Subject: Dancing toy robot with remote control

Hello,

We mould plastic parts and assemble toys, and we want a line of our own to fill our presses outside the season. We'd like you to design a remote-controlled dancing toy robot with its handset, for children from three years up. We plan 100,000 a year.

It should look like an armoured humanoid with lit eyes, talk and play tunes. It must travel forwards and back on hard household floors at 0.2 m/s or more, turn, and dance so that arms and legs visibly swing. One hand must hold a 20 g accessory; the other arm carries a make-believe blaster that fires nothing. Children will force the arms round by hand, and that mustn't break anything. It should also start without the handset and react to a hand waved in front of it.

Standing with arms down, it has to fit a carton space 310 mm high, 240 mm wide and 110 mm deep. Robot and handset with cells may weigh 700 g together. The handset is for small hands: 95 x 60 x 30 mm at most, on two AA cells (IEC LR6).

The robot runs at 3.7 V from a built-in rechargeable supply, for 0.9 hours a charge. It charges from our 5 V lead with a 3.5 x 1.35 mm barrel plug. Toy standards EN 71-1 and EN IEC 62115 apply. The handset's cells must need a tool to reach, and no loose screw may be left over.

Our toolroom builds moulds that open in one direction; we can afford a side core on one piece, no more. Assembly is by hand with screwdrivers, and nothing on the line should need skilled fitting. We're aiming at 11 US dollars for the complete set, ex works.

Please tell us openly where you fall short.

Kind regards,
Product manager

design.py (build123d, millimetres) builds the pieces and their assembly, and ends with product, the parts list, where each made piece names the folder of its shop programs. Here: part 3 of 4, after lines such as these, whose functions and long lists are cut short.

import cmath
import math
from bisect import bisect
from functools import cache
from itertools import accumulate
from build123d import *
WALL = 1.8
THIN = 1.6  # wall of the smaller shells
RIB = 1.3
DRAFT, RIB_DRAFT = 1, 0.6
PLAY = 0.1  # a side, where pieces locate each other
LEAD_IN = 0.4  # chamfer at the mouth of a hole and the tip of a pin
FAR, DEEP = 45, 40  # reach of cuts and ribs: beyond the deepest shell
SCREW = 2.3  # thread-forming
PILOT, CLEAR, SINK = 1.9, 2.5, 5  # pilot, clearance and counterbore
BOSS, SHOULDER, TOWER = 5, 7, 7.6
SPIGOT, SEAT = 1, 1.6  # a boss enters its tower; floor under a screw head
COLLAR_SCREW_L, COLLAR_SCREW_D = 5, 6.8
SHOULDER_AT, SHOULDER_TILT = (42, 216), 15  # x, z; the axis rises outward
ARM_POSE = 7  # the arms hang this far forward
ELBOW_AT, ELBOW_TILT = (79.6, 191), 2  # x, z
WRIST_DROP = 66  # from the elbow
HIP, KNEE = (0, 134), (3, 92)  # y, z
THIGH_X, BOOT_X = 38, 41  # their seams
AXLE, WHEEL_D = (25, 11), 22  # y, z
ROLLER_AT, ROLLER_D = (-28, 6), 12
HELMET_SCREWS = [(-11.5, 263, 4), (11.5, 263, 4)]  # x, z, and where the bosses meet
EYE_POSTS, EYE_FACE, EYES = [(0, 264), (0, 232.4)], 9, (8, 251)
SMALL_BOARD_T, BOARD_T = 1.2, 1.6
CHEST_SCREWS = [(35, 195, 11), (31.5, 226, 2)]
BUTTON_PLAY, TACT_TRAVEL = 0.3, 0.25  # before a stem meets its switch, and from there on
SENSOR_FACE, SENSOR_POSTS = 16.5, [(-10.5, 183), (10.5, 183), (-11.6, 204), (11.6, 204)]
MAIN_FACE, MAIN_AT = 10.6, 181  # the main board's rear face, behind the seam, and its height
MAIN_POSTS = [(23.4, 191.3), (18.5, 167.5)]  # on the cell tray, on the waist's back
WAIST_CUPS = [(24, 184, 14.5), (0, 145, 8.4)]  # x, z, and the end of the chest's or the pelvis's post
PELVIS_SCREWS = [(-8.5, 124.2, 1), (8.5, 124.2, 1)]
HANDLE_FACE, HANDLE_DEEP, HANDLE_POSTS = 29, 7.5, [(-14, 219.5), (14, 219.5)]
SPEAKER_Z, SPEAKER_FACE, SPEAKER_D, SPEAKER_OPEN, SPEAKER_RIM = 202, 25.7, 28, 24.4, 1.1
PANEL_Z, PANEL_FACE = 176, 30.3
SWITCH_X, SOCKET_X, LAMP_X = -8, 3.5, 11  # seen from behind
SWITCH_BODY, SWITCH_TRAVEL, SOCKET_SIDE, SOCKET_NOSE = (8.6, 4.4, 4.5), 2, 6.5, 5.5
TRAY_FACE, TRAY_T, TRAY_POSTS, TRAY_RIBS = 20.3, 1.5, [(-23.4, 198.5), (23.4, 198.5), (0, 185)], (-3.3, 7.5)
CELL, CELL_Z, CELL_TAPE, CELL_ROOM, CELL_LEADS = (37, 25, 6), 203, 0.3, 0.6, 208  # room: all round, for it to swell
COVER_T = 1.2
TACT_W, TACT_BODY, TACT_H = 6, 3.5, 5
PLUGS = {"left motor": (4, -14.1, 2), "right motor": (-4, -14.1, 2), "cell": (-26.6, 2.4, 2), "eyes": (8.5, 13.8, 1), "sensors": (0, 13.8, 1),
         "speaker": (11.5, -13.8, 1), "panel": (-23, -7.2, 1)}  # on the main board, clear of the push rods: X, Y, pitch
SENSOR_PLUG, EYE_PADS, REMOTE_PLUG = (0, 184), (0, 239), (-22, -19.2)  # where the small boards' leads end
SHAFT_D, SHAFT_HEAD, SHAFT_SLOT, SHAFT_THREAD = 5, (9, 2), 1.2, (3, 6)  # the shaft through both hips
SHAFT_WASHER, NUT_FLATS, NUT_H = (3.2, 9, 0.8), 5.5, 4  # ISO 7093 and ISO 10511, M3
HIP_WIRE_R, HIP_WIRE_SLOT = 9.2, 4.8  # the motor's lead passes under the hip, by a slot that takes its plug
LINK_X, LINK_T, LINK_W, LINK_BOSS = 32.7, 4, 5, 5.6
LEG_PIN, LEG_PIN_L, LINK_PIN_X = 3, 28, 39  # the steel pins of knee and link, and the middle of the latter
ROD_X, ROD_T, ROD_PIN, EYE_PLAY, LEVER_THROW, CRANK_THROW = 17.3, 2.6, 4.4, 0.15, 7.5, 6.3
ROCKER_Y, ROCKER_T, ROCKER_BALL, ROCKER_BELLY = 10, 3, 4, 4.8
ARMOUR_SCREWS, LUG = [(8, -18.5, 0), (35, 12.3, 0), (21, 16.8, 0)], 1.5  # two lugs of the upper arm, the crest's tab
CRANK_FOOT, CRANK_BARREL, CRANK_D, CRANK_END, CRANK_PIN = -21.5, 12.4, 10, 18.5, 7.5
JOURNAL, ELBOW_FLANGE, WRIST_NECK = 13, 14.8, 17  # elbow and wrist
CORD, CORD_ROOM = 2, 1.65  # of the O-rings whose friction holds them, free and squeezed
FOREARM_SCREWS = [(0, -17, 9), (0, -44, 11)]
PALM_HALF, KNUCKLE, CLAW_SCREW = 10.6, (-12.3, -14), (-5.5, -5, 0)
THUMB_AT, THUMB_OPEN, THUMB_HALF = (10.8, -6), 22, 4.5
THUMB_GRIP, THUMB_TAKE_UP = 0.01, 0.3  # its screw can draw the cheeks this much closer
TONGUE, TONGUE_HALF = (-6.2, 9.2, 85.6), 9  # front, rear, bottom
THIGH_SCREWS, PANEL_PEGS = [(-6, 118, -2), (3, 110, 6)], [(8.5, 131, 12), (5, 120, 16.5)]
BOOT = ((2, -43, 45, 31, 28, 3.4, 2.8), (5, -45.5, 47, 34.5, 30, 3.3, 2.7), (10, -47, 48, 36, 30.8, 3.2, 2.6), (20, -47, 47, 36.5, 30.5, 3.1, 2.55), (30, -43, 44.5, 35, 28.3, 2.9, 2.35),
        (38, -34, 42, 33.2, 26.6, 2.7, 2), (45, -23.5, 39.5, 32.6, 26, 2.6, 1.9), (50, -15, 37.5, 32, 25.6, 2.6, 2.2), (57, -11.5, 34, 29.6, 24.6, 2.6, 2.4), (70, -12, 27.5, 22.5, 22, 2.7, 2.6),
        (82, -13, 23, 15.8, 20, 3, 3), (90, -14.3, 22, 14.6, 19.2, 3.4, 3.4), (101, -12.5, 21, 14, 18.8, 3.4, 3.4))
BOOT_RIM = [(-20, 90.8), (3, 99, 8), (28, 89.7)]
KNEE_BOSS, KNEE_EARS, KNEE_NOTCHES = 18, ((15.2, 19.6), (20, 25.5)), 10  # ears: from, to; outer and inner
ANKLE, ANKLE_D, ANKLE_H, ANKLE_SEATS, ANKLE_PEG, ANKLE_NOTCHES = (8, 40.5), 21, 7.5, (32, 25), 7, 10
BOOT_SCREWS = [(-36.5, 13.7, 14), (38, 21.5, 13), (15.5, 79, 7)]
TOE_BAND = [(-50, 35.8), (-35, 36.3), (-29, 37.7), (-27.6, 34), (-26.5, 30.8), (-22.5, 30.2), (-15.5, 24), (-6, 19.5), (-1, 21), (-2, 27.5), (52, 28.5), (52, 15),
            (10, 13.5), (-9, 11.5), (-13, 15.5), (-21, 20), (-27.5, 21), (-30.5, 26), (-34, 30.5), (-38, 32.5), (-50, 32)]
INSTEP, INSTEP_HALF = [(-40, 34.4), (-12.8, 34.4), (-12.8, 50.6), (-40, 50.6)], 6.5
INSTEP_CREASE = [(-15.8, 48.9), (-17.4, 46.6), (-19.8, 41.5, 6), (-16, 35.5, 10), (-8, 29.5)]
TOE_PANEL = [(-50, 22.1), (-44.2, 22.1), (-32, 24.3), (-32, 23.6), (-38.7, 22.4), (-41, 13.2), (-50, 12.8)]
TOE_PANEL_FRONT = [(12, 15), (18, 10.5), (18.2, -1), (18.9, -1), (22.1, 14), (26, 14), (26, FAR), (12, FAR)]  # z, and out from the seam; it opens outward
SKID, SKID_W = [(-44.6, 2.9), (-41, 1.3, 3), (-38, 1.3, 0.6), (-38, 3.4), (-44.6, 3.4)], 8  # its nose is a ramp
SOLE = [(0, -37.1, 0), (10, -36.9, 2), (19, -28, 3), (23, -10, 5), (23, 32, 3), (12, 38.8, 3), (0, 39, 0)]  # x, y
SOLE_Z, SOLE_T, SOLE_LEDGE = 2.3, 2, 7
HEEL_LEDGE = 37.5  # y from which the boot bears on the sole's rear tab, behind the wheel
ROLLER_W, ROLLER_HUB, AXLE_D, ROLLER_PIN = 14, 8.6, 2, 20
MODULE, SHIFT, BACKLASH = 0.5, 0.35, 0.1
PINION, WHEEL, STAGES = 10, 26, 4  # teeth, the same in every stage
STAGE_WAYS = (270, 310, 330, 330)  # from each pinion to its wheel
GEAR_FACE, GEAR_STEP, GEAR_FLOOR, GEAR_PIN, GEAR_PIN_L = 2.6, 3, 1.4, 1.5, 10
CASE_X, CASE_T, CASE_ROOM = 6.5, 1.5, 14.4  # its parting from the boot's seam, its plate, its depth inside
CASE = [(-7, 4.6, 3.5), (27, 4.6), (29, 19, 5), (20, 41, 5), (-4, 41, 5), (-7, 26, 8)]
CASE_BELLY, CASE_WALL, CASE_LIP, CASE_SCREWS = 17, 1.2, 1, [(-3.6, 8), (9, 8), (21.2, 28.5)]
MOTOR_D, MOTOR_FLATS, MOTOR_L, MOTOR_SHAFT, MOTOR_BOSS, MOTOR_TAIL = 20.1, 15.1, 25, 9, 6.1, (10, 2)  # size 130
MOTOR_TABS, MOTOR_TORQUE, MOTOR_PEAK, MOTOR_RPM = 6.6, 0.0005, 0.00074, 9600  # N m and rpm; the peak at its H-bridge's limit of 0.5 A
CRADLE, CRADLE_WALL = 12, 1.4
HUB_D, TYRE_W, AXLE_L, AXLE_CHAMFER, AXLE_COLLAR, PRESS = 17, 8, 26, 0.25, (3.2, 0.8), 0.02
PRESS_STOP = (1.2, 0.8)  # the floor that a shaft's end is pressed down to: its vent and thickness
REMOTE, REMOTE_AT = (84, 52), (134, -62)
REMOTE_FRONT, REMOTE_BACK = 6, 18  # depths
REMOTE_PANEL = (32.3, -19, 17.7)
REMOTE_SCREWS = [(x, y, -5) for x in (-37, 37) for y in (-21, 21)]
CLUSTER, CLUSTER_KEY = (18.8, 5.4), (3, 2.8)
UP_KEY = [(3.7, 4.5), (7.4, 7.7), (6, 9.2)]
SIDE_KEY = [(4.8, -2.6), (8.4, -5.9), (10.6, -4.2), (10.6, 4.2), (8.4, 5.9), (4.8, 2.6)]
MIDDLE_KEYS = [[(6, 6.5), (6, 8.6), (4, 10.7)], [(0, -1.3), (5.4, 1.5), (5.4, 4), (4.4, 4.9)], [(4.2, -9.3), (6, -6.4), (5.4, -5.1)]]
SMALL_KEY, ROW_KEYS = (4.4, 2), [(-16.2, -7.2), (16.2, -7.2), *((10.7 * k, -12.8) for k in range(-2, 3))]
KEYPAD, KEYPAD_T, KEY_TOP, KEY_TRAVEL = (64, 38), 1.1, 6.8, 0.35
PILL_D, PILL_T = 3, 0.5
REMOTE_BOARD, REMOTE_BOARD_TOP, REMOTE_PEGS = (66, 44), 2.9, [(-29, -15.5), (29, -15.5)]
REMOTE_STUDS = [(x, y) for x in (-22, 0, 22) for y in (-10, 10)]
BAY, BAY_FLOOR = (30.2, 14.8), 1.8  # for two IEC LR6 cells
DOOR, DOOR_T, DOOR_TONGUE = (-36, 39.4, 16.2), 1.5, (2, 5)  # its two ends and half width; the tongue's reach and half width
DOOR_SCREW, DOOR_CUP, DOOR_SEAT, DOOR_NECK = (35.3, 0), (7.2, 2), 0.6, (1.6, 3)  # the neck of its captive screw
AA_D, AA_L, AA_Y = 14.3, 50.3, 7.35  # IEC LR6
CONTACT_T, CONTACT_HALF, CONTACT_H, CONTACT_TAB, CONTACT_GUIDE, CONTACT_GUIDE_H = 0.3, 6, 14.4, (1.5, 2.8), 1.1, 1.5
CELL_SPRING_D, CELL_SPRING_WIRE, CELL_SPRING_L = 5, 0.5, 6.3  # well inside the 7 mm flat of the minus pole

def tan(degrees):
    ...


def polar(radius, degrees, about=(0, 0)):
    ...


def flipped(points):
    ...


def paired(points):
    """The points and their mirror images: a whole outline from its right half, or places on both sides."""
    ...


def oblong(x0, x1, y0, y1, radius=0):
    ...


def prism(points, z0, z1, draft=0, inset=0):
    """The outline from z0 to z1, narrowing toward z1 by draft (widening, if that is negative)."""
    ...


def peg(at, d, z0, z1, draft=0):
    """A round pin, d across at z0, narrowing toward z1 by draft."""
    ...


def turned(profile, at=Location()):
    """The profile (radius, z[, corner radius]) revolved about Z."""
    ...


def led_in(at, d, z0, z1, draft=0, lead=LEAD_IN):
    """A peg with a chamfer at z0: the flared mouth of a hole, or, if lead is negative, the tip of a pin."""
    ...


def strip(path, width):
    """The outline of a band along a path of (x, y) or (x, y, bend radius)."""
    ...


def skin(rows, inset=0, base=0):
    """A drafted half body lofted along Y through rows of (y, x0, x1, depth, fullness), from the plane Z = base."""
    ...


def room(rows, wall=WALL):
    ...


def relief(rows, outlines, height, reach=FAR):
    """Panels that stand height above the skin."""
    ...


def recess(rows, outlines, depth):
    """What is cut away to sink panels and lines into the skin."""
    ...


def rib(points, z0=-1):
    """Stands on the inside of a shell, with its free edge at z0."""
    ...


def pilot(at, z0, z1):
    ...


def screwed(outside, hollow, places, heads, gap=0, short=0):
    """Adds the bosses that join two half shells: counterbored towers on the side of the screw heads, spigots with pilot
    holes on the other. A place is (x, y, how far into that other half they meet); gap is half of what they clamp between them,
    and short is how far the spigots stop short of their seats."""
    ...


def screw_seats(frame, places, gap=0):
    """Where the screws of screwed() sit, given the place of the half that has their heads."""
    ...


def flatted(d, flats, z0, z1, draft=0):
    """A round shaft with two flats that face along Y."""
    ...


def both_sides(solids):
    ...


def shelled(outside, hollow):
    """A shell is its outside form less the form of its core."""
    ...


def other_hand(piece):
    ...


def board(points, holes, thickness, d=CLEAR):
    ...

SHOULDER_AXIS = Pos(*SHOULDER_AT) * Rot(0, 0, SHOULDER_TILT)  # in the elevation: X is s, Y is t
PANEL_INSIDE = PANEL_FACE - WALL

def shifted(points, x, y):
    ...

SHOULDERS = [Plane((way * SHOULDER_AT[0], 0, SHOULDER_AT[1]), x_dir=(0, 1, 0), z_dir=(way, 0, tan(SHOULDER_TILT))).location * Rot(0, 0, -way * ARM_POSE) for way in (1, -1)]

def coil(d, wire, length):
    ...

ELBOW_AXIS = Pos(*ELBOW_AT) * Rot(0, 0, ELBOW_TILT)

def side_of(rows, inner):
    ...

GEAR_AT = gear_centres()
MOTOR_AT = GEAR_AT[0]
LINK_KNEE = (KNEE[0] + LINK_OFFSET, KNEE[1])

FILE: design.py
@cache
def boot_forms(inner):
    rows, way = side_of(BOOT, inner), -1 if inner else 1
    (ear, ear_top), seat = KNEE_EARS[inner], ANKLE_SEATS[inner]
    out = lambda x: way * (x - BOOT_X)
    cheek = out(THIGH_X + way * (TONGUE_HALF + 0.2))
    link_face, web_foot = (out(LINK_X - 0.2), BOOT_SCREWS[2][1]) if inner else (-1, BOOT_SCREWS[2][1] + TOWER / 2 + 0.8)
    cradle_top = MOTOR_AT[1] + MOTOR_FLATS / 2 + PLAY + CRADLE_WALL + 0.25
    with BuildPart() as outside:
        add(skin(rows))
        add(relief(rows, [TOE_BAND], 0.7))
        add(recess(rows, [strip(INSTEP_CREASE, 0.7)], 0.5), mode=Mode.SUBTRACT)
        add(relief(rows, [INSTEP], 0.5, INSTEP_HALF))
        add((prism(TOE_PANEL, -1, FAR, -RIB_DRAFT) & prism(TOE_PANEL_FRONT, -55, -25).moved(Plane.YZ.location)) - skin(rows, 0.5), mode=Mode.SUBTRACT)
        add(peg(KNEE, KNEE_BOSS + 0.6, 0, ear_top, DRAFT))
        chamfer(outside.edges().filter_by(GeomType.CIRCLE).filter_by(lambda e: abs(e.center().Z - ear_top) < 0.01), 0.8)
        add([peg(polar(KNEE_BOSS / 2 + 0.2, 360 * k / KNEE_NOTCHES, KNEE), 2, ear_top - 2.5, ear_top + 1) for k in range(KNEE_NOTCHES)], mode=Mode.SUBTRACT)
        add([peg(KNEE, 10, ear_top - 0.4, FAR), peg(ANKLE, ANKLE_D + 0.3, seat, FAR, -DRAFT)], mode=Mode.SUBTRACT)
        if inner:
            add(prism(SKID, 0, SKID_W, DRAFT))
    with BuildPart() as hollow:
        add(room(rows))
        add(prism([*BOOT_RIM, (28, 110), (-20, 110)], -1, ear, RIB_DRAFT))
        add(peg(KNEE, KNEE_BOSS - 2 * WALL, ear - 6, ear_top - 2, DRAFT))
        add(prism([(y, x, r) for x, y, r in paired(SOLE)], 0, -6, 0, -0.15).moved(Rot(90, 0, 0)))  # opening for the sole
        add(peg(ANKLE, ANKLE_D + 2 * THIN, seat - THIN, DEEP, -DRAFT), mode=Mode.SUBTRACT)
        add([rib(oblong(-12.5, LINK_KNEE[0], KNEE[1] + 0.2, KNEE[1] + 0.2 + RIB), cheek + 0.5), peg(KNEE, 6.8, cheek, DEEP, -RIB_DRAFT),
             peg(LINK_KNEE, 6, link_face, DEEP, -RIB_DRAFT)], mode=Mode.SUBTRACT)
        add([rib(oblong(y - RIB / 2, y + RIB / 2, web_foot, z), face + 0.3) for (y, z), face in ((KNEE, cheek), (LINK_KNEE, link_face))], mode=Mode.SUBTRACT)  # webs under the pins' bosses
        add([rib(oblong(ROLLER_AT[0] - 3, ROLLER_AT[0] + 16, SOLE_LEDGE + 0.05, SOLE_LEDGE + 0.05 + RIB), ROLLER_W / 2 + 1.2),  # bears on the roller's pin and the sole
             rib(oblong(HEEL_LEDGE, HEEL_LEDGE + FAR, SOLE_LEDGE + 0.05, SOLE_LEDGE + 0.05 + RIB)),  # with the floor, a groove for the sole's rear tab
             rib(oblong(MOTOR_AT[0] - 5, MOTOR_AT[0] + 5, cradle_top, cradle_top + RIB), 0.5)], mode=Mode.SUBTRACT)  # bears on the gear case
        add(rib(oblong(MOTOR_AT[0] - 3.8, MOTOR_AT[0] - 3.8 + RIB, MOTOR_AT[1] - 4, MOTOR_AT[1] + 4), CASE_X + CASE_ROOM + THIN + PLAY), mode=Mode.SUBTRACT)  # behind the motor, or the gear cover
        for at, mouth, middle in ((KNEE, cheek, THIGH_X), (LINK_KNEE, link_face, LINK_PIN_X)):  # the holes narrow to grip the pins' ends
            end = out(middle + way * (LEG_PIN_L / 2 + 0.2))
            add(led_in(at, LEG_PIN - 0.03 + 2 * (end - mouth) * tan(0.5), mouth, end, 0.5))
        add([peg(KNEE, 2.3, cheek, ear_top - 2.2, DRAFT), peg(ANKLE, ANKLE_PEG + 0.1, seat - 2, seat + 1)])
    return screwed(outside.part, hollow.part, BOOT_SCREWS, inner)


@cache
def boot(inner):
    return shelled(*boot_forms(inner))


def make_left_boot_outer():
    return boot(False)


def make_right_boot_outer():
    return other_hand(boot(False))


def make_right_boot_inner():
    return boot(True)


def make_left_boot_inner():
    return other_hand(boot(True))


def make_ankle_disc():
    r, pin = ANKLE_D / 2, ANKLE_PEG / 2
    with BuildPart() as disc:
        add(turned([(0, ANKLE_H), (4.5, ANKLE_H - 0.2), (5, ANKLE_H - 0.7), (6.5, ANKLE_H - 0.7), (7, ANKLE_H), (r - 2.2, ANKLE_H), (r - 0.2, ANKLE_H - 2, 2), (r, 0), (r - WALL, 0),
                    (r - WALL - 0.3, ANKLE_H - 2.4), (pin + 0.08, ANKLE_H - 2.4), (pin - 0.04, -THIN), (pin - 1.3, -THIN), (pin - 1.45, ANKLE_H - 2), (0, ANKLE_H - 2)]))
        notch = prism(oblong(r - 0.9, r + 1, -1.6, 1.6), 2.6, ANKLE_H, -DRAFT)
        add([notch.moved(Rot(0, 0, 360 * k / ANKLE_NOTCHES)) for k in range(ANKLE_NOTCHES)], mode=Mode.SUBTRACT)
    return disc.part


# ---------------------------------------------------------------- sole and foot drive, all

AXLE_END = -CASE_X - TYRE_W / 2 + PRESS_STOP[1]  # the wheel runs under the boot's seam
LUG_T, LUG_H, SHUT_OFF = 1.6, 3.2, 3.5  # the sole's lugs, their height over the screws, and the angle at which steel shuts on steel


def lug_blade():
    """The mould's blade that rises through the sole and forms the arch of its rear lug."""
    (y, z), wall = CASE_SCREWS[1], CASE_X - CASE_T
    crown, foot = z + CLEAR / 2 - SOLE_Z - SOLE_T, -SOLE_T - 1
    arch = prism([(y - 1.4, foot), (y - 1.22, crown, 1.15), (y + 1.22, crown, 1.15), (y + 1.4, foot)], 0, DEEP).moved(Plane.YZ.location)
    return arch & prism(oblong(wall - LUG_T - PLAY, wall + PLAY, y - 2, y + 2), crown + PLAY, foot, -SHUT_OFF)


def make_sole():
    """In plan: Z up from its top face."""
    top, half = SOLE_Z + SOLE_T, ROLLER_W / 2 + 0.25
    high, (roller_y, roller_z), wall = SOLE_LEDGE - top, ROLLER_AT, CASE_X - CASE_T
    across = Plane.YZ.location
    with BuildPart() as sole:
        add(prism(paired(SOLE), -SOLE_T, 0))
        add([prism(oblong(-7, 7, SOLE[0][1] - 2, SOLE[0][1] + 1.5, 1), 0, 1.4), prism(oblong(-8, 8, HEEL_LEDGE, SOLE[-1][1] + 2.2, 1), 0, high - PLAY)])  # lie on the boot's floor
        add(both_sides([prism(oblong(19.5, 24, roller_y + 7, roller_y + 16, 1), 0, high - 0.15), prism(oblong(half, ROLLER_PIN / 2 + 1.5, roller_y - 2.4, roller_y + 2.4), 0, high)]))
        add(prism([(roller_y - 1.05, DEEP), (roller_y - 1.05, roller_z - top - 1, 1), (roller_y + 1.05, roller_z - top - 1, 1), (roller_y + 1.05, DEEP)],
                  -ROLLER_PIN / 2 - 0.1, ROLLER_PIN / 2 + 0.1).moved(across), mode=Mode.SUBTRACT)
        add([prism(oblong(wall - LUG_T - 0.04, wall + 0.04, y - 3.8, y + 3.8), 0, z - top + LUG_H, RIB_DRAFT) for y, z in CASE_SCREWS[:2]])  # lugs that the gear case is screwed to
        y, z = CASE_SCREWS[0]  # the wheel's load presses the front screw down into its slot, and the rear one up into its arch
        add(prism([(y - 1.35, z - top + LUG_H + 0.4), (y - 1.22, z - top - 1.25, 1.15), (y + 1.22, z - top - 1.25, 1.15), (y + 1.35, z - top + LUG_H + 0.4)], 0, DEEP).moved(across), mode=Mode.SUBTRACT)
        add(lug_blade(), mode=Mode.SUBTRACT)
        with BuildSketch():
            with Locations((0, roller_y)):
                Rectangle(2 * half, ROLLER_D + 1.4)
            with Locations((0, AXLE[0])):
                Rectangle(TYRE_W + 2.4, WHEEL_D - 2.4)
            with Locations((CASE_X + 7, AXLE[0])):
                Rectangle(20, 11.4)  # for the gear case's belly
        extrude(amount=-SOLE_T, mode=Mode.SUBTRACT)
    return sole.part


def make_roller():
    r, half = ROLLER_HUB / 2, ROLLER_W / 2
    with BuildPart() as roller:
        add(turned([(0, -half), (r - 0.6, -half), (r - 0.07, 0.6 - half), (r, 0), (r - 0.07, half - 0.6), (r - 0.6, half), (0, half)]))
        add([led_in((0, 0), AXLE_D + 0.27, end, 0, RIB_DRAFT) for end in (-half, half)], mode=Mode.SUBTRACT)
    return roller.part


def gear_level(stage):
    return GEAR_FLOOR + stage * GEAR_STEP


COLLAR_AT = gear_level(3) - GEAR_STEP - AXLE_COLLAR[1]  # the axle's collar runs on the gear plate, and the output gear is pressed down to it


def case_outline(z0, z1, draft=0, inset=0):
    return prism(CASE, z0, z1, draft, inset) + peg(AXLE, CASE_BELLY - 2 * inset, z0, z1, draft)


def pin_foot(stage):
    """Where the pin of that stage's compound gear begins."""
    return gear_level(stage) - (GEAR_PIN_L - GEAR_STEP - GEAR_FACE - 0.2) / 2


def cradle_windows():
    """The mould's blades that form the insides of the motor's two snap hooks."""
    blade = prism(oblong(6.8, MOTOR_D / 2 + 0.4, -2.6, 2.6), 0.5, -CASE_T - MOTOR_L - 0.05, RIB_DRAFT)
    return [blade.moved(Pos(*MOTOR_AT) * Rot(0, 0, turn)) for turn in (0, 180)]


def make_gear_plate():
    """In the boot's side view; Z from the gear case's parting, with the motor behind it."""
    motor, can_end = Pos(*MOTOR_AT), -CASE_T - MOTOR_L
    grip = (MOTOR_D + 2 * PLAY, MOTOR_FLATS + 2 * PLAY)
    hook = prism(oblong(MOTOR_D / 2 - 1, MOTOR_D / 2 + 2.2, -2.2, 2.2), -CASE_T, can_end - 2.2, RIB_DRAFT)
    hook -= prism([(8.8, can_end - 0.1), (10.7, can_end - 2.6), (8.8, can_end - 2.6)], -3, 3).moved(Plane.XZ.location)  # lead-in
    with BuildPart() as plate:
        add(case_outline(-CASE_T, 0))
        add((flatted(*(v + 2 * CRADLE_WALL for v in grip), -CASE_T, -CASE_T - CRADLE, RIB_DRAFT) - flatted(*grip, -CASE_T, -DEEP, -RIB_DRAFT)
             - prism(oblong(-20, 20, -3.8, 3.8), -CASE_T, -DEEP, -RIB_DRAFT)).moved(motor))
        add(prism(oblong(-12.3, 12.3, -9.2, 9.2, 4), -CASE_T, 0).moved(motor))
        add([hook.moved(motor * Rot(0, 0, turn)) for turn in (0, 180)])
        add([peg(at, 3.7, gear_level(k) - 0.15, 0, -RIB_DRAFT) for k, at in enumerate(GEAR_AT[1:4])])
        add(peg(AXLE, 4.2, COLLAR_AT - 0.15, 0, -RIB_DRAFT))
        add(prism(CASE, 0, CASE_LIP, 12, CASE_WALL + 0.05) - prism(CASE, 0, CASE_LIP, 0, CASE_WALL + 1.2)
            - [peg(at, BOSS + 1, 0, CASE_LIP) for at in CASE_SCREWS] - prism(oblong(-12, -5, -3.2, 3.2), 0, CASE_LIP).moved(motor))  # a lip that locates the cover
        add([led_in(at, GEAR_PIN + 0.04, gear_level(k) - 0.15, pin_foot(k), lead=0.3) for k, at in enumerate(GEAR_AT[1:4])], mode=Mode.SUBTRACT)
        add([peg(at, CLEAR, -CASE_T, 0) for at in CASE_SCREWS] + [led_in(MOTOR_AT, MOTOR_BOSS + 0.1, -CASE_T, 0, lead=0.3),
             led_in(AXLE, AXLE_D + 0.28, COLLAR_AT - 0.15, -CASE_T, RIB_DRAFT, 0.2)], mode=Mode.SUBTRACT)
        add(cradle_windows(), mode=Mode.SUBTRACT)
    return plate.part


def make_gear_cover():
    with BuildPart() as cover:
        add(case_outline(0, CASE_ROOM + THIN, RIB_DRAFT))
        add(case_outline(0, CASE_ROOM, RIB_DRAFT, CASE_WALL), mode=Mode.SUBTRACT)
        add([peg(at, 3.7, gear_level(k + 1) + GEAR_FACE + 0.35, CASE_ROOM + 0.5, -RIB_DRAFT) for k, at in enumerate(GEAR_AT[1:4])])
        add([peg(at, BOSS, 0, CASE_ROOM + 0.5, -RIB_DRAFT) for at in CASE_SCREWS] + [peg(AXLE, 4.2, gear_level(3) + GEAR_FACE + 0.15, CASE_ROOM + 0.5)])
        add([led_in(at, GEAR_PIN + 0.04, gear_level(k + 1) + GEAR_FACE + 0.35, pin_foot(k) + GEAR_PIN_L + 0.05) for k, at in enumerate(GEAR_AT[1:4])], mode=Mode.SUBTRACT)
        add([pilot(at, 0, CASE_ROOM) for at in CASE_SCREWS] + [led_in(AXLE, AXLE_D + 0.12, gear_level(3) + GEAR_FACE + 0.15, DEEP)], mode=Mode.SUBTRACT)
    return cover.part

def spur(teeth, shift, z0, z1):
    """Involute teeth of 20 degrees with rounded roots; the pinions' are shifted out, and all are cut a little short."""
    pitch = MODULE * teeth / 2
    base, root, tip = pitch * math.cos(math.radians(20)), pitch + MODULE * (shift - 1.25), pitch + MODULE * (shift + (0.85 if shift > 0 else 0.9))
    involute = lambda r: math.degrees(math.tan(a := math.acos(min(base / r, 1))) - a)
    half = lambda r: math.degrees((MODULE * (math.pi / 2 + 2 * shift * tan(20)) - BACKLASH / 2) / (2 * pitch)) + involute(pitch) - involute(r)
    foot, edges = root + 0.3 * MODULE, []
    for k in range(teeth):
        spot = lambda r, way, k=k: Vector(*polar(r, 360 * k / teeth + way * half(r)), z0)
        for way in (-1, 1):
            edges += [Edge.make_three_point_arc(*(spot(r, way) for r in (base, (base + tip) / 2, tip))), Edge.make_line(spot(foot, way), spot(base, way))]
        edges += [Edge.make_line(spot(tip, -1), spot(tip, 1)), Edge.make_three_point_arc(spot(foot, 1), spot(root, 0, k + 0.5), spot(foot, -1, k + 1))]
    return Solid.extrude(Face(Wire(edges)), (0, 0, z1 - z0))


def press_bore(mouth, floor):
    """For a knurled 2 mm shaft, whose end is pressed down to the floor."""
    return led_in((0, 0), AXLE_D - PRESS, mouth, floor, lead=0.25) + peg((0, 0), PRESS_STOP[0], mouth, floor + math.copysign(PRESS_STOP[1], floor - mouth))


PINION_AT = GEAR_FLOOR / 2
PINION_DEEP = MOTOR_SHAFT - CASE_T - PINION_AT


def make_motor_pinion():
    with BuildPart() as pinion:
        add([spur(PINION, SHIFT, 0, GEAR_FACE + 1.4), peg((0, 0), 2 * AXLE_D, GEAR_FACE + 1.4, PINION_DEEP + PRESS_STOP[1], RIB_DRAFT)])
        add(press_bore(0, PINION_DEEP), mode=Mode.SUBTRACT)
    return pinion.part


def make_middle_gear():
    with BuildPart() as gear:
        add([spur(WHEEL, -SHIFT, 0, GEAR_FACE), spur(PINION, SHIFT, GEAR_FACE, GEAR_STEP + GEAR_FACE + 0.2)])
        add(led_in((0, 0), GEAR_PIN + 0.12, 0, DEEP, lead=0.3), mode=Mode.SUBTRACT)
    return gear.part


def make_output_gear():
    with BuildPart() as gear:
        add([spur(WHEEL, -SHIFT, 0, GEAR_FACE), peg((0, 0), 3.8, -GEAR_STEP, 0)])
        add(led_in((0, 0), AXLE_D - PRESS, -GEAR_STEP, DEEP, lead=0.25), mode=Mode.SUBTRACT)
    return gear.part


def axle_profile():
    r, c, (collar, thick), low = AXLE_D / 2, AXLE_CHAMFER, AXLE_COLLAR, COLLAR_AT - AXLE_END
    return [(0, 0), (r - c, 0), (r, c), (r, low), (collar / 2, low), (collar / 2, low + thick), (r, low + thick), (r, AXLE_L - c), (r - c, AXLE_L), (0, AXLE_L)]


def make_axle():
    with BuildPart() as axle:
        add(turned(axle_profile()))
    return axle.part


def make_wheel():
    r, half = HUB_D / 2, TYRE_W / 2
    with BuildPart() as wheel:
        add(turned([(0, -half), (2.5, -half), (2.6, -0.8), (r - 1.6, -0.8), (r - 1.5, -half), (r - 0.4, -half), (r - 0.04, 0.5 - half), (r, 0), (r - 0.04, half), (r - 1.5, half),
                    (r - 1.6, 0.8), (2.6, 0.8), (2.5, half), (0, half)]))
        add(press_bore(half, PRESS_STOP[1] - half), mode=Mode.SUBTRACT)
    return wheel.part


def tread(d, hub, wide, stretch):
    r, half, bore = d / 2, wide / 2, (1 - stretch) * hub / 2  # stretched on to its hub
    with BuildPart() as tyre:
        add(turned([(bore + 0.06, -half), (r - 0.06, -half, 1), (r, 0), (r - 0.06, half, 1), (bore + 0.06, half), (bore, 0)]))
    return tyre.part


def make_tyre():
    return tread(WHEEL_D, HUB_D, TYRE_W, 0.03)


def make_roller_tyre():
    """Grips sideways, so that feet which pull unevenly stride before they steer."""
    return tread(ROLLER_D, ROLLER_HUB, ROLLER_W - 3, 0.06)


# ---------------------------------------------------------------- handset: X across, Y up, Z out from the seam

REMOTE_OUTLINE = oblong(-REMOTE[0] / 2, REMOTE[0] / 2, -REMOTE[1] / 2, REMOTE[1] / 2, 3.5)
KEYPAD_TOP = REMOTE_BOARD_TOP + KEYPAD_T


def keys():
    """The outlines of the twenty keys."""
    up = paired(UP_KEY)
    cluster = [oblong(-CLUSTER_KEY[0], CLUSTER_KEY[0], -CLUSTER_KEY[1], CLUSTER_KEY[1]), up, [(x, -y) for x, y in up], SIDE_KEY, flipped(SIDE_KEY)]
    return ([shifted(key, way * CLUSTER[0], CLUSTER[1]) for way in (-1, 1) for key in cluster] + [paired(key) for key in MIDDLE_KEYS]
            + [oblong(x - SMALL_KEY[0], x + SMALL_KEY[0], y - SMALL_KEY[1], y + SMALL_KEY[1], 0.6) for x, y in ROW_KEYS])


KEY_CENTRES = [tuple(round((min(p[i] for p in key) + max(p[i] for p in key)) / 2, 1) for i in (0, 1)) for key in keys()]


@cache
def remote_front_forms():
    half, low, high = REMOTE_PANEL
    with BuildPart() as outside:
        add(prism(REMOTE_OUTLINE, 0, REMOTE_FRONT, DRAFT))
        fillet(outside.faces().sort_by(Axis.Z)[-1].edges(), 1.5)
        add(prism(oblong(-half, half, low, high, 2.5), REMOTE_FRONT - 0.4, FAR), mode=Mode.SUBTRACT)
    with BuildPart() as hollow:
        add(prism(REMOTE_OUTLINE, -1, KEYPAD_TOP, DRAFT, WALL))
        add([prism(key, 3, REMOTE_FRONT + 1, 0, -0.2) for key in keys()])
        add([peg(at, CLEAR - 0.2, 1, DEEP) for at in REMOTE_PEGS], mode=Mode.SUBTRACT)  # locate keypad and board
    return screwed(outside.part, hollow.part, REMOTE_SCREWS, False)


def make_remote_front():
    return shelled(*remote_front_forms())


CONTACT_X = (AA_L + CELL_SPRING_L) / 2  # the contact plates' faces
DOOR_Z, DOOR_OUTLINE = REMOTE_BACK - DOOR_T, oblong(DOOR[0], DOOR[1], -DOOR[2], DOOR[2], 2)


@cache
def remote_back_forms():
    bay, (cup, cup_deep), (reach, half) = oblong(-BAY[0], BAY[0], -BAY[1], BAY[1], 1), DOOR_CUP, DOOR_TONGUE
    stud_end, cup_floor = SMALL_BOARD_T - REMOTE_BOARD_TOP, DOOR_Z - cup_deep
    with BuildPart() as outside:
        add(prism(REMOTE_OUTLINE, 0, REMOTE_BACK, DRAFT))
        fillet(outside.faces().sort_by(Axis.Z)[-1].edges(), 1.5)
        add([prism(bay, BAY_FLOOR, FAR, -RIB_DRAFT), prism(DOOR_OUTLINE, DOOR_Z, FAR, 0, -0.15)], mode=Mode.SUBTRACT)
        add(peg(DOOR_SCREW, cup + 2 * PLAY, cup_floor, FAR) + pilot(DOOR_SCREW, cup_floor, cup_floor - 7.5), mode=Mode.SUBTRACT)
        backs = [oblong(CONTACT_X + CONTACT_T + 0.04, BAY[0] + 0.6, y - 1.5, y + 1.5) for y in (-AA_Y, AA_Y)]  # behind the contacts
        guides = [oblong(CONTACT_X - CONTACT_GUIDE, CONTACT_X - 0.04, *span) for span in ((-2.4, 2.4), (BAY[1] - 2.4, BAY[1] + 0.6), (-BAY[1] - 0.6, 2.4 - BAY[1]))]
        add(both_sides([prism(g, BAY_FLOOR - 0.5, BAY_FLOOR + high, RIB_DRAFT) for ribs, high in ((backs, 9), (guides, CONTACT_GUIDE_H)) for g in ribs]))  # the guides pass under the cells' rims
        add([peg(at, 2.4, 1, stud_end, DRAFT) for at in REMOTE_STUDS])  # bear on the board
    with BuildPart() as hollow:
        add(prism(REMOTE_OUTLINE, -1, REMOTE_BACK - WALL, DRAFT, WALL))
        add([prism(bay, BAY_FLOOR - 1.2, DEEP, -RIB_DRAFT, -RIB), prism(DOOR_OUTLINE, DOOR_Z - 1.3, DEEP, 0, -RIB)], mode=Mode.SUBTRACT)
        add(peg(DOOR_SCREW, cup + 2.6, cup_floor - 1.3, DEEP) + peg(DOOR_SCREW, BOSS, cup_floor - 8.7, DEEP, -RIB_DRAFT), mode=Mode.SUBTRACT)
        add([peg(at, 4, -2, 1) for at in REMOTE_STUDS], mode=Mode.SUBTRACT)
        add([prism(oblong(CONTACT_X - 0.8, CONTACT_X + CONTACT_T + 0.02, y - CONTACT_TAB[0] - PLAY, y + CONTACT_TAB[0] + PLAY), 0, BAY_FLOOR + 0.3) for y in (-AA_Y, AA_Y)])
        add([prism(oblong(x, -BAY[0] - 1.6, -half - 0.2, half + 0.2), cup_floor, z) for x, z in ((DOOR[0] - reach, REMOTE_BACK - WALL), (DOOR[0] - 0.15, REMOTE_BACK))])  # for the door's tongue
    return screwed(outside.part, hollow.part, REMOTE_SCREWS, True)


def make_remote_back():
    return shelled(*remote_back_forms())


def make_battery_door():
    """Hooks in at one end. The screw at the other has cut its way through a narrow hole, and hangs there by its neck when it is undone."""
    (cup, cup_deep), (reach, half), under = DOOR_CUP, DOOR_TONGUE, DOOR_T - WALL - 0.05
    with BuildPart() as door:
        add(prism(DOOR_OUTLINE, 0, DOOR_T))
        add(peg(DOOR_SCREW, cup, -cup_deep, 0))
        tongue = [(1.6, 0), (1.6, under - RIB), (-reach, under - RIB), (-reach, under - 0.4), (LEAD_IN - reach, under), (0, under), (0, 0)]
        add(prism(shifted(tongue, DOOR[0], 0), -half, half).moved(Plane.XZ.location))
        add(peg(DOOR_SCREW, SINK, -DOOR_SEAT, DEEP) + peg(DOOR_SCREW, PILOT, -cup_deep, 0), mode=Mode.SUBTRACT)
    return door.part


def make_keypad():
    """Each key stands on a thin web, and is moulded on to its contact pill."""
    with BuildPart() as keypad:
        add(prism(oblong(-KEYPAD[0] / 2, KEYPAD[0] / 2, -KEYPAD[1] / 2, KEYPAD[1] / 2, 2), 0, KEYPAD_T))
        add([prism(key, KEYPAD_T, KEY_TOP - REMOTE_BOARD_TOP, 2) for key in keys()])
        add([prism(key, 0, KEYPAD_T / 2, 0, -0.5) for key in keys()] + [peg(at, CLEAR, 0, DEEP) for at in REMOTE_PEGS], mode=Mode.SUBTRACT)
        add([peg(at, PILL_D, KEY_TRAVEL, KEY_TRAVEL + PILL_T) for at in KEY_CENTRES], mode=Mode.SUBTRACT)
    return keypad.part


REMOTE_BOARD_OUTLINE = oblong(-REMOTE_BOARD[0] / 2, REMOTE_BOARD[0] / 2, -REMOTE_BOARD[1] / 2, REMOTE_BOARD[1] / 2, 3)


def make_remote_board():
    return board(REMOTE_BOARD_OUTLINE, REMOTE_PEGS, SMALL_BOARD_T)


END_CONTACT = paired([(CONTACT_TAB[0], -CONTACT_TAB[1], 0.6), (CONTACT_TAB[0], 0, 0.3), (CONTACT_HALF, 0, 0.6), (CONTACT_HALF, CONTACT_H, 0.6)])
BRIDGE_CONTACT = oblong(-BAY[1] + 0.3, BAY[1] - 0.3, 0, CONTACT_H, 0.6)


def contact(plate):
    """X across, Y up from the bay's floor, the cells toward +Z. A cell's plus pip bears on it, its minus end on a spring."""
    with BuildPart() as stamping:
        add(prism(plate, -CONTACT_T, 0))
    return stamping.part


def make_end_contact():
    return contact(END_CONTACT)


def make_bridge_contact():
    return contact(BRIDGE_CONTACT)


def make_cell_spring():
    return coil(CELL_SPRING_D, CELL_SPRING_WIRE, CELL_SPRING_L)


# ---------------------------------------------------------------- bought parts


def make_screw(length, washer=0, neck=None):
    """A thread-forming pan head; with washer, the kind that has a collar of that diameter; with neck (diameter, length), the captive kind."""
    r = SCREW / 2
    head = [(washer / 2, 0), (washer / 2, 0.6), (2.2, 0.6)] if washer else [(2.2, 0)]
    shank = [(r, -neck[1]), (neck[0] / 2, -neck[1]), (neck[0] / 2, 0)] if neck else [(r, 0)]
    with BuildPart() as screw:
        add(turned([(0, -length), (0.23, -length), (r, 0.8 * SCREW - length), *shank, *head, (2.2, 1.1), (1.45, 1.9), (0, 1.9)]))
        with Locations((0, 0, 1.9)):
            Box(2.3, 0.5, 2, mode=Mode.SUBTRACT)
            Box(0.5, 2.3, 2, mode=Mode.SUBTRACT)
    return screw.part


def make_shaft_washer():
    bore, d, thick = SHAFT_WASHER
    return coil(d, (d - bore) / 2, thick)


def make_shaft_nut():
    with BuildPart() as nut:
        with BuildSketch():
            RegularPolygon(NUT_FLATS / 2, 6, major_radius=False)
        extrude(amount=0.6 * NUT_H)
        add(led_in((0, 0), NUT_FLATS - 0.3, NUT_H, 0.6 * NUT_H, lead=-LEAD_IN))
        Hole(SHAFT_THREAD[0] / 2, DEEP)
    return nut.part


def make_key_pill():
    with BuildPart() as pill:
        Cylinder(PILL_D / 2, PILL_T, align=(Align.CENTER, Align.CENTER, Align.MIN))
    return pill.part


def make_dowel(d, length):
    with BuildPart() as dowel:
        Cylinder(d / 2, length, align=(Align.CENTER, Align.CENTER, Align.MIN))
        chamfer(dowel.edges().filter_by(GeomType.CIRCLE), d / 10)
    return dowel.part


WASHER_T = 1


def make_spring_retainer():
    return coil(12, 4.65, WASHER_T)


def o_ring(bore):
    with BuildPart() as ring:
        Torus((bore + CORD) / 2, CORD / 2)
    return ring.part


def make_elbow_ring():
    return o_ring(JOURNAL)


def make_wrist_ring():
    return o_ring(WRIST_NECK)


def make_motor():
    with BuildPart() as motor:
        add(flatted(MOTOR_D, MOTOR_FLATS, 0, -MOTOR_L))
        fillet(motor.faces().sort_by(Axis.Z)[-1].edges(), 0.9)
        add([peg((0, 0), MOTOR_BOSS, 0, 1.6), peg((0, 0), MOTOR_TAIL[0], -MOTOR_L, -MOTOR_L - MOTOR_TAIL[1])])
        add([prism(oblong(x - 0.2, x + 0.2, -1, 1), -MOTOR_L, -MOTOR_L - 3) for x in (-MOTOR_TABS, MOTOR_TABS)])  # terminals
        add(peg((0, 0), AXLE_D + 0.04, -2.6, 2), mode=Mode.SUBTRACT)
    return motor.part


def make_motor_shaft():
    with BuildPart() as shaft:
        add(peg((0, 0), AXLE_D, -2.5, MOTOR_SHAFT))
        chamfer(shaft.edges().group_by(Axis.Z)[-1], 0.2)
    return shaft.part


def make_lithium_cell():
    long, wide, thick = CELL
    with BuildPart() as cell:
        Box(long, wide, thick, align=(Align.CENTER, Align.CENTER, Align.MIN))
        fillet(cell.edges().filter_by(Axis.X), 0.3 * thick)
    return cell.part


def make_cell_tape():
    with BuildPart() as tape:
        Box(CELL[0] - 9, CELL[1] - 7, CELL_TAPE, align=(Align.CENTER, Align.CENTER, Align.MIN))
    return tape.part


def make_speaker():
    r = SPEAKER_D / 2
    with BuildPart() as speaker:
        add(turned([(0, -5), (6.75, -5), (6.75, -3.1), (11.4, -3.1), (11.7, -SPEAKER_RIM), (r, -SPEAKER_RIM), (r, 0), (r - 2, 0), (r - 2, -0.4), (9.2, -0.4), (4.9, -1.8), (0, -0.6)]))
        with Locations((0, -8.9, -3.4)):
            Box(5.1, 3.6, 0.6)  # solder pads
    return speaker.part


def make_tact_switch():
    with BuildPart() as body:
        Box(TACT_W, TACT_W, TACT_BODY, align=(Align.CENTER, Align.CENTER, Align.MIN))
        with GridLocations(7.5, 4.5, 2, 2):
            Box(1.5, 0.7, 0.3, align=(Align.CENTER, Align.CENTER, Align.MIN))
        add(peg((0, 0), 3.7, TACT_BODY - 0.8 - TACT_TRAVEL, TACT_H), mode=Mode.SUBTRACT)
    return body.part


def make_tact_plunger():
    with BuildPart() as plunger:
        add(peg((0, 0), 3.5, TACT_BODY - 0.8, TACT_H))
    return plunger.part


def make_slide_switch():
    long, wide, high = SWITCH_BODY
    with BuildPart() as body:
        Box(long, wide, high, align=(Align.CENTER, Align.CENTER, Align.MIN))
        with Locations((0, 0, high)):
            Box(2 + SWITCH_TRAVEL + 0.04, 1.7, 2, mode=Mode.SUBTRACT)
        with GridLocations(2, 0, 3, 1):
            Box(0.6, 0.4, 3.2, align=(Align.CENTER, Align.CENTER, Align.MAX))
    return body.part


def make_switch_lever():
    with BuildPart() as knob:
        with Locations((-SWITCH_TRAVEL / 2, 0, SWITCH_BODY[2] - 0.95)):
            Box(2, 1.5, 4.95, align=(Align.CENTER, Align.CENTER, Align.MIN))
    return knob.part


def make_charge_socket():
    """For a 3.5 x 1.35 barrel plug."""
    with BuildPart() as socket:
        Box(SOCKET_SIDE, SOCKET_SIDE, PANEL_INSIDE - TRAY_FACE, align=(Align.CENTER, Align.CENTER, Align.MIN))
        add(peg((0, 0), SOCKET_NOSE, 1, PANEL_FACE - TRAY_FACE))
        add(peg((0, 0), 3.9, 1.5, DEEP) - peg((0, 0), 1.3, 0, 9), mode=Mode.SUBTRACT)
        with GridLocations(3.2, 0, 2, 1):
            Box(0.3, 1.6, 3, align=(Align.CENTER, Align.CENTER, Align.MAX))
    return socket.part


def make_lamp():
    with BuildPart() as lamp:
        add(turned([(0, 0), (1.9, 0), (1.9, 1), (1.5, 1), (1.5, 5.2, 1.4), (0, 5.2)]))
        with GridLocations(2.5, 0, 2, 1):
            Box(0.5, 0.5, 4, align=(Align.CENTER, Align.CENTER, Align.MAX))
    return lamp.part


def make_aa_cell():
    r = AA_D / 2
    with BuildPart() as cell:
        add(turned([(0, 0), (r - 0.4, 0), (r, 0.5), (r, AA_L - 1.7), (r - 0.4, AA_L - 1.2), (2.55, AA_L - 1.2), (2.55, AA_L), (0, AA_L)]))
    return cell.part


# ---------------------------------------------------------------- places; of a pair, the first is the robot's left

WAYS = (1, -1)
FRONT, SIDE = Plane.XZ.location, Plane.YZ.location
BACK, OVER, UPRIGHT = Rot(0, 0, 180) * FRONT, Rot(180, 0, 0), Rot(-90, 0, 0)
OTHER_SHOULDER = Pos(-SHOULDER_AT[0], SHOULDER_AT[1]) * Rot(0, 0, -SHOULDER_TILT)
OTHER_ELBOW = Pos(-ELBOW_AT[0], ELBOW_AT[1]) * Rot(0, 0, -ELBOW_TILT)
LEFT_ARM, RIGHT_ARM = (shoulder * (shoulder * Rot(0, 0, way * ARM_POSE)).inverse() for way, shoulder in zip(WAYS, SHOULDERS))
LEFT_ARMOUR, LEFT_ARMOUR_BACK = LEFT_ARM * FRONT * SHOULDER_AXIS, LEFT_ARM * BACK * OTHER_SHOULDER
RIGHT_ARMOUR, RIGHT_ARMOUR_BACK = RIGHT_ARM * FRONT * OTHER_SHOULDER, RIGHT_ARM * BACK * SHOULDER_AXIS
GUN_ARM, GUN_ARM_BACK = LEFT_ARM * FRONT * ELBOW_AXIS, LEFT_ARM * BACK * OTHER_ELBOW
CLAW_ARM, CLAW_ARM_BACK = RIGHT_ARM * FRONT * OTHER_ELBOW, RIGHT_ARM * BACK * ELBOW_AXIS
CLAW, CLAW_BACK = CLAW_ARM * Pos(0, -WRIST_DROP), CLAW_ARM_BACK * Pos(0, -WRIST_DROP)
CASES = [Pos(way * BOOT_X + CASE_X, 0, 0) * SIDE for way in WAYS]
HANDSET, HANDSET_BACK = (Pos(*REMOTE_AT, REMOTE[1] / 2) * face for face in (FRONT, BACK))
CELL_BEDS = [HANDSET_BACK * Pos(-way * CONTACT_X, way * AA_Y, BAY_FLOOR + AA_D / 2) * Rot(0, way * 90, 0) for way in WAYS]  # from the minus contact toward the plus


def seam(x, way):
    """The place of a leg's half that stands out from its seam at x toward way."""
    return Pos(x, 0, 0) * Rot(0, 0, 90 - 90 * way) * SIDE


def across(x, at, way=1):
    """A place at (y, z) whose Z points along way * x."""
    return Plane((x, *at), x_dir=(0, 1, 0), z_dir=(way, 0, 0)).location


def gear_turns():
    """How each gear of the foot drive stands, so that its teeth lie in the gaps of the one before."""
    turns = [0]
    for way in STAGE_WAYS:
        turns.append(way + 180 - (turns[-1] - way) * PINION / WHEEL + 180 / WHEEL)
    return turns


def gear_places(k, z):
    return [case * Pos(*GEAR_AT[k], z) * Rot(0, 0, gear_turns()[k]) for case in CASES]


def from_inside(frame, places, z):
    """Seats of screws that are driven outward, from inside a shell."""
    return [frame * Pos(*at[:2], z) * OVER for at in places]


def leg_screws(x, way, places):
    return screw_seats(seam(x, way), places if way > 0 else flipped(places))


LONG_SCREWS = {
    "helmet": screw_seats(BACK, HELMET_SCREWS),
    "chest": screw_seats(BACK, paired(CHEST_SCREWS)),
    "pelvis": screw_seats(BACK, PELVIS_SCREWS),
    "waist front": from_inside(FRONT, paired(WAIST_CUPS[:1]), WAIST_CUPS[0][2] - SEAT),
    "waist back": from_inside(BACK, paired(WAIST_CUPS[:1]), WAIST_CUPS[0][2] - SEAT),
    "pelvis front": from_inside(FRONT, WAIST_CUPS[1:], WAIST_CUPS[1][2] - SEAT),
    "pelvis back": from_inside(BACK, WAIST_CUPS[1:], WAIST_CUPS[1][2] - SEAT),
    "handle": from_inside(BACK, HANDLE_POSTS, HANDLE_FACE - SEAT),
    "tray": from_inside(BACK, TRAY_POSTS[2:], TRAY_FACE - TRAY_T),
    "cell cover": from_inside(BACK, TRAY_POSTS[:2], TRAY_FACE - TRAY_T - COVER_T),
    "sensor board": from_inside(FRONT, SENSOR_POSTS, SENSOR_FACE - BOARD_T),
    "Left armour": screw_seats(LEFT_ARMOUR_BACK, flipped(ARMOUR_SCREWS), LUG),
    "Right armour": screw_seats(RIGHT_ARMOUR_BACK, ARMOUR_SCREWS, LUG),
    "Left forearm": screw_seats(GUN_ARM_BACK, FOREARM_SCREWS),
    "Right forearm": screw_seats(CLAW_ARM_BACK, FOREARM_SCREWS),
    "claw": screw_seats(CLAW_BACK, flipped([CLAW_SCREW])) + screw_seats(CLAW_BACK, flipped([(*THUMB_AT, 0)]), THUMB_HALF - THUMB_GRIP),
    "handset": screw_seats(HANDSET_BACK, REMOTE_SCREWS),
}
SHORT_SCREWS = {
    "eye board": from_inside(FRONT, EYE_POSTS, EYE_FACE - SMALL_BOARD_T),
    "main board": from_inside(BACK, paired(MAIN_POSTS), MAIN_FACE - BOARD_T),
}
COLLAR_SCREWS = {"rocker": from_inside(BACK, [HIP], ROCKER_Y - ROCKER_T / 2 - 0.15)}
for side, way, shoulder, case in zip(("Left", "Right"), WAYS, SHOULDERS, CASES):
    LONG_SCREWS |= {
        f"{side} clutch": [shoulder * Pos(0, 0, CRANK_END + WASHER_T)],
        f"{side} thigh": leg_screws(way * THIGH_X, way, THIGH_SCREWS),
        f"{side} boot": leg_screws(way * BOOT_X, -way, BOOT_SCREWS),
        f"{side} case": from_inside(case, CASE_SCREWS[2:], -CASE_T),
        f"{side} sole": from_inside(case, CASE_SCREWS[:2], -CASE_T - LUG_T),
    }
    COLLAR_SCREWS[f"{side} rod"] = from_inside(shoulder, [(CRANK_THROW, 0)], CRANK_FOOT - CRANK_PIN)
SCREWS = {"Long screw": LONG_SCREWS, "Short screw": SHORT_SCREWS, "Collar screw": COLLAR_SCREWS}


def seats(kind):
    return [seat for places in SCREWS[kind].values() for seat in places]


def screws(*uses):
    """The names of the screws that serve these uses."""
    return [f"{kind}-{n}" for kind, table in SCREWS.items()
            for n, use in enumerate((use for use, places in table.items() for _ in places), 1) if use in uses]


# ---------------------------------------------------------------- parts list, leads and order of assembly

WHITE, BLUE, GREY, SMOKED = "#f3f2f8 plastic", "#4aa5d4 paint", "#4a4a52 plastic", "#15151a plastic"
LIMB_HALVES = [f"{side} {half}" for side in ("Left", "Right") for half in
               ("armour front", "armour back", "forearm front", "forearm back", "thigh outer", "thigh inner", "boot outer", "boot inner")]
MADE = [
    ("ABS", WHITE, ["Chest front", "Chest back", "Pelvis front", "Pelvis back", "Helmet front", "Helmet back", *LIMB_HALVES, "Sole", "Wheel",
                    "Cell tray", "Cell cover", "Remote front", "Remote back", "Battery door"]),
    ("ABS", BLUE, ["Waist front", "Waist back", "Shoulder crest", "Cuff", "Forearm shield", "Ankle disc"]),
    ("ABS", GREY, ["Back handle", "Ear pod", "Top button", "Hexagon button", "Upper arm half", "Upper arm other half", "Launcher", "Launcher knob", "Claw front",
                   "Claw back", "Finger", "Thumb", "Left thigh panel", "Right thigh panel"]),
    ("PC", SMOKED, ["Visor", "Emitter window", "Receiver window"]),
    ("acetal (POM)", WHITE, ["Hip lever", "Thigh link", "Push rod", "Clutch ring", "Clutch disc", "Roller", "Motor pinion",
                             "Middle gear", "Output gear", "Gear plate", "Gear cover"]),
    ("PBT-GF30", WHITE, ["Hip bearing", "Rocker", "Shoulder crank"]),
    ("TPE", "black rubber", ["Tyre", "Roller tyre"]),
    ("silicone", "#e9e9ee plastic", ["Keypad"]),
    ("cold-heading steel C10C", "zinc steel", ["Axle", "Hip shaft", "Pivot pin"]),
    ("stainless steel 304", "stainless steel", ["Clutch spring"]),
    ("spring steel", "nickel", ["Centring spring", "Cell spring"]),
    ("steel DC01", "nickel", ["End contact", "Bridge contact"]),
    ("FR4", "#1f6b3a plastic", ["Main board", "Sensor board", "Eye board", "Remote board"]),
]
MOTOR, TACT = "small brushed DC motor 130, 3.7 V, 13000 rpm, with knurled shaft and 100 nF suppressor", "tactile switch 6 x 6 x 5, surface mount, 1.6 N"
SLIDE_SWITCH = "slide switch SPDT, 8.6 x 4.4, 2 mm travel, lever 4"
BOUGHT = {
    "Long screw": {"bought": "TAPPING 2.3x8"},
    "Short screw": {"bought": "TAPPING 2.3x6"},
    "Collar screw": {"bought": "thread-forming screw with collar head 2.3 x 5", "material": "steel", "finish": "zinc steel", "grams": 0.35,
                     "threads": [{"male": True, "d": SCREW, "pitch": -1.035, "from": [0, 0, 0], "to": [0, 0, -COLLAR_SCREW_L]}]},
    "Door screw": {"bought": "captive thread-forming screw with necked shank 2.3 x 8", "material": "steel", "finish": "zinc steel", "grams": 0.3,
                   "threads": [{"male": True, "d": SCREW, "pitch": -1.035, "from": [0, 0, -DOOR_NECK[1]], "to": [0, 0, -8]}]},
    "Shaft washer": {"bought": "large or penny washer ISO7093 M3, 9 x 0.8, zinc steel", "material": "mild steel", "finish": "zinc steel", "grams": 0.35},
    "Shaft nut": {"bought": "ISO10511 M3"},
    "Key pill": {"bought": "conductive carbon-silicone contact pill for keypads, 3 x 0.5, 100 ohm", "material": "silicone", "finish": "black rubber", "grams": 0.005},
    "Spring retainer": {"bought": "wide plain washer for M2.5, 2.7 x 12 x 1", "material": "steel", "finish": "zinc steel", "grams": 0.85},
    "Elbow ring": {"bought": f"ORING {JOURNAL}x{CORD}"},
    "Wrist ring": {"bought": f"ORING {WRIST_NECK}x{CORD}"},
    "Gear pin": {"bought": f"ISO2338 {GEAR_PIN}x{GEAR_PIN_L}"},
    "Roller pin": {"bought": f"ISO2338 {AXLE_D}x{ROLLER_PIN}"},
    "Leg pin": {"bought": f"ISO2338 {LEG_PIN}x{LEG_PIN_L}"},
    "Motor": {"bought": MOTOR, "material": "steel", "finish": "zinc steel", "grams": 16.6},
    "Motor shaft": {"bought": MOTOR, "material": "steel", "finish": "steel", "grams": 0.3},
    "Lithium cell": {"bought": "rechargeable lithium pouch cell 602535 with protection and thermistor, 3.7 V, 0.5 Ah, 6 x 25 x 37", "finish": "aluminium", "grams": 9.7},
    "Cell tape": {"bought": "double-sided foam tape 28 x 18", "material": "foam", "finish": "black rubber", "grams": 0.1},
    "Speaker": {"bought": "mylar-cone loudspeaker, 28 mm, 8 ohm, 0.5 W", "finish": "black plastic", "grams": 5.5},
    "Tact switch": {"bought": TACT, "finish": "black plastic", "grams": 0.25},
    "Tact plunger": {"bought": TACT, "finish": "black plastic", "grams": 0.05},
    "Power switch": {"bought": SLIDE_SWITCH, "finish": "zinc steel", "grams": 0.4},
    "Power switch lever": {"bought": SLIDE_SWITCH, "finish": "black plastic", "grams": 0.05},
    "Charge socket": {"bought": "DC barrel socket 3.5 x 1.35, 5 V", "finish": "black plastic", "grams": 0.8},
    "Charge lamp": {"bought": "LED 3", "finish": "red plastic"},
    "AA cell": {"bought": "CELL AA"},
}


def spot(place, *at):
    """A point of a place, in the product's frame."""
    return [round(v, 3) for v in (place * Pos(*at or (0, 0, 0))).position]


def heading(place, *way):
    return [round(v, 5) for v in (Rot(*place.orientation) * Pos(*way or (0, 0, 1))).position]


def one(*names, n=1):
    return [f"{name}-{n}" for name in names]


def hinge(name, on, place, moves=None, **words):
    return {"name": name, "type": "hinge", "on": on, "moves": moves or name, "at": spot(place), "axis": heading(place), **words}


def slide(name, on, place, travel, **words):
    return {**hinge(name, on, place, range=[0, travel], **words), "type": "slide"}


def lead(colour, *runs, d=0.9):
    """A wire along runs of (body, point, point, ...)."""
    stops = [(body, Vector(*p)) for body, *points in runs for p in points]
    steps = [(b[1] - a[1]).normalized() for a, b in zip(stops, stops[1:])]
    ways = [(a + b).normalized() for a, b in zip(steps[:1] + steps, steps + steps[-1:])]
    return {"d": d, "finish": f"{colour} plastic", "through": [[body, [round(v, 2) for v in p], [round(v, 3) for v in way]] for (body, p), way in zip(stops, ways)]}


def from_plug(name, pin):
    """A lead's first points; pin counts from the middle of the plug, toward +x or upward."""
    x, z, pitch = PLUGS[name]
    x, z = (x, z + pin * pitch) if name in ("cell", "panel") else (x + pin * pitch, z)
    return [(x, MAIN_FACE - BOARD_T - high, MAIN_AT + z) for high in (0, 3 * pitch + 2)]


def robot_leads():
    leads = []
    for colour, w in (("red", 1), ("black", -1)):
        for side, way in zip(("left", "right"), WAYS):
            start, terminal = from_plug(f"{side} motor", w / 2), spot(CASES[way < 0], MOTOR_AT[0] + w * MOTOR_TABS, MOTOR_AT[1] + 0.8, -CASE_T - MOTOR_L - 1.2)
            x, y, z = way * THIGH_X + w * 0.55, w * 0.55, HIP[1] - HIP_WIRE_R + 0.4
            leads.append(lead(colour, ("torso", *start, (way * 5 + y, -1.5, 163), (way * 6.5 + y, -4, 148), (way * 7.5 + y, -5.8, 136), (way * 11, y - 5.4, 130), (way * 16, y - 2, z + 1),
                                       (way * 21, y, z), (way * 28, y, z)),
                              (f"{side} thigh", (way * 32, y, z), (x - way * 1.5, 0.3, 122), (x, -0.5, 117), (x, -3, 109), (x, -2.6, 96), (x, -2.6, 86)),
                              (f"{side} boot", (x, -5, 78), (x + 9, 0, 69), (way * BOOT_X - 8, terminal[1], 59), (terminal[0] + 2, terminal[1], 48), terminal)))  # with slack for the knee
        eye_x = EYE_PADS[0] + w * 1.8
        leads += [
            lead(colour, ("torso", *from_plug("eyes", w / 2), (8 + w * 0.5, 1.5, 198), (6 + w * 0.5, 0, 212), (w * 0.6, 0, 222), (w * 0.6, 0, 230), (eye_x, -2.5, EYE_PADS[1] - 1),
                          (eye_x, SMALL_BOARD_T - EYE_FACE, EYE_PADS[1])), d=0.7),
            lead(colour, ("torso", *from_plug("speaker", w / 2), *((x + w * 0.5, y, z) for x, y, z in ((11.5, 3, 163.5), (11.5, 7, 161.8), (11.5, 12, 163), (13, 13.5, 176), (8.5, 15.5, 184.5), (8.5, 21, 185))),
                          (3 + w, 22, 188), spot(BACK, -1.5 * w, SPEAKER_Z - 10, SPEAKER_FACE - 3.7)), d=0.7),
        ]
        for pair, x, y in ((-2, SWITCH_X + 1 + w, PANEL_INSIDE - SWITCH_BODY[2] - 3), (0, SOCKET_X + 1.6 * w, TRAY_FACE - 2.8), (2, LAMP_X + 1.25 * w, PANEL_INSIDE - 6.8)):
            start = from_plug("panel", pair - w / 2)
            z = start[0][2] + 2
            leads.append(lead(colour, ("torso", *start, (-27, 2.8, z - 1), (-31, 6, z), (-30.6, 11.4, z), (-24, 12.6, z), (-x - 2.5, 12.6, z), (-x, 15, PANEL_Z), (-x, y, PANEL_Z)), d=0.7))
        x, y = -REMOTE_PLUG[0] + w / 2, REMOTE_PLUG[1]  # the handset's lead is long enough to plug in with the halves apart
        run = [(CONTACT_X + CONTACT_T, w * AA_Y, -0.3), (32.8 + w * 0.4, w * AA_Y - 2, -0.3), (32.8 + w * 0.4, -14, 1), (29, -19.5, 10 + w * 0.4), (18, y - 1 + w * 0.4, 13),
               (2, y - 1 + w * 0.4, 13), (-1, y - 1 + w * 0.4, 10), (2, y - 1 + w * 0.4, 7), (x - 3, y, 7), (x, y, 3.5), (x, y, SMALL_BOARD_T - REMOTE_BOARD_TOP)]
        leads.append(lead(colour, ("torso", *(spot(HANDSET_BACK, *p) for p in run)), d=0.7))
    for colour, pin in (("black", -1), ("yellow", 0), ("red", 1)):  # the middle one is the thermistor's
        leads.append(lead(colour, ("torso", *from_plug("cell", pin), (pin - 27.5, 0.5, 190), (-28, 5 + pin, 197.5), (-27.5, 11.8 + pin, 199.8), (-23.6, 13.5 + pin, 202.6),
                                   (-22.2, 14.5 + pin, 206 + pin), (-CELL[0] / 2, 15.5, CELL_LEADS + 2 * pin))))
    fold = ((0.5, 191), (-0.5, 179), (-3, 175.5), (-5.5, 179), (-6, 206), (-9, 210), (-12, 206), (-13.3, 191), (BOARD_T - SENSOR_FACE + 0.6, SENSOR_PLUG[1] + 2))
    for pin in range(-3, 4):  # the ribbon runs pin to pin; its fold lets the front be plugged in while it is held 60 away
        leads.append(lead("grey", ("torso", *from_plug("sensors", pin), *((pin, y, z) for y, z in fold)), d=0.6))
    return leads


PILLS = [f"Key pill-{k + 1}" for k in range(len(KEY_CENTRES))]


def put(names, way=None, travel=40):
    return {"put": names, "from": list(way), "travel": travel} if way else {"put": names}


def group(name, *steps):
    return {"group": name, "steps": list(steps)}

def foot_steps(side, n):
    out, back = (1, 0, 0), (-1, 0, 0)
    return [
        group(f"{side} axle", put(one("Axle", n=n)), put(one("Output gear", n=n), out, 20)),
        group(f"{side} tyred wheel", put(one("Wheel", n=n)), put(one("Tyre", n=n), back, 15)),
        group(f"{side} pinned roller", put(one("Roller", n=n)), put(one("Roller tyre", n=n), out, 20), put(one("Roller pin", n=n), out, 30)),
        group(f"{side} foot", put(one("Gear plate", n=n)), put(one("Motor", "Motor shaft", n=n), back), put(one("Motor pinion", n=n), out, 15),
              put([f"Gear pin-{n + 2 * k}" for k in range(3)], out, 20), *(put(one("Middle gear", n=n + 2 * k), out, 20) for k in range(3)),
              put([f"@{side} axle"], out), put(one("Gear cover", n=n), out, 25), put(screws(f"{side} case"), back, 35),
              put([f"@{side} tyred wheel"], back), put(one("Sole", n=n), (0, 0, -1), 20), put(screws(f"{side} sole"), back), put([f"@{side} pinned roller"], (0, 0, 1), 50)),
    ]
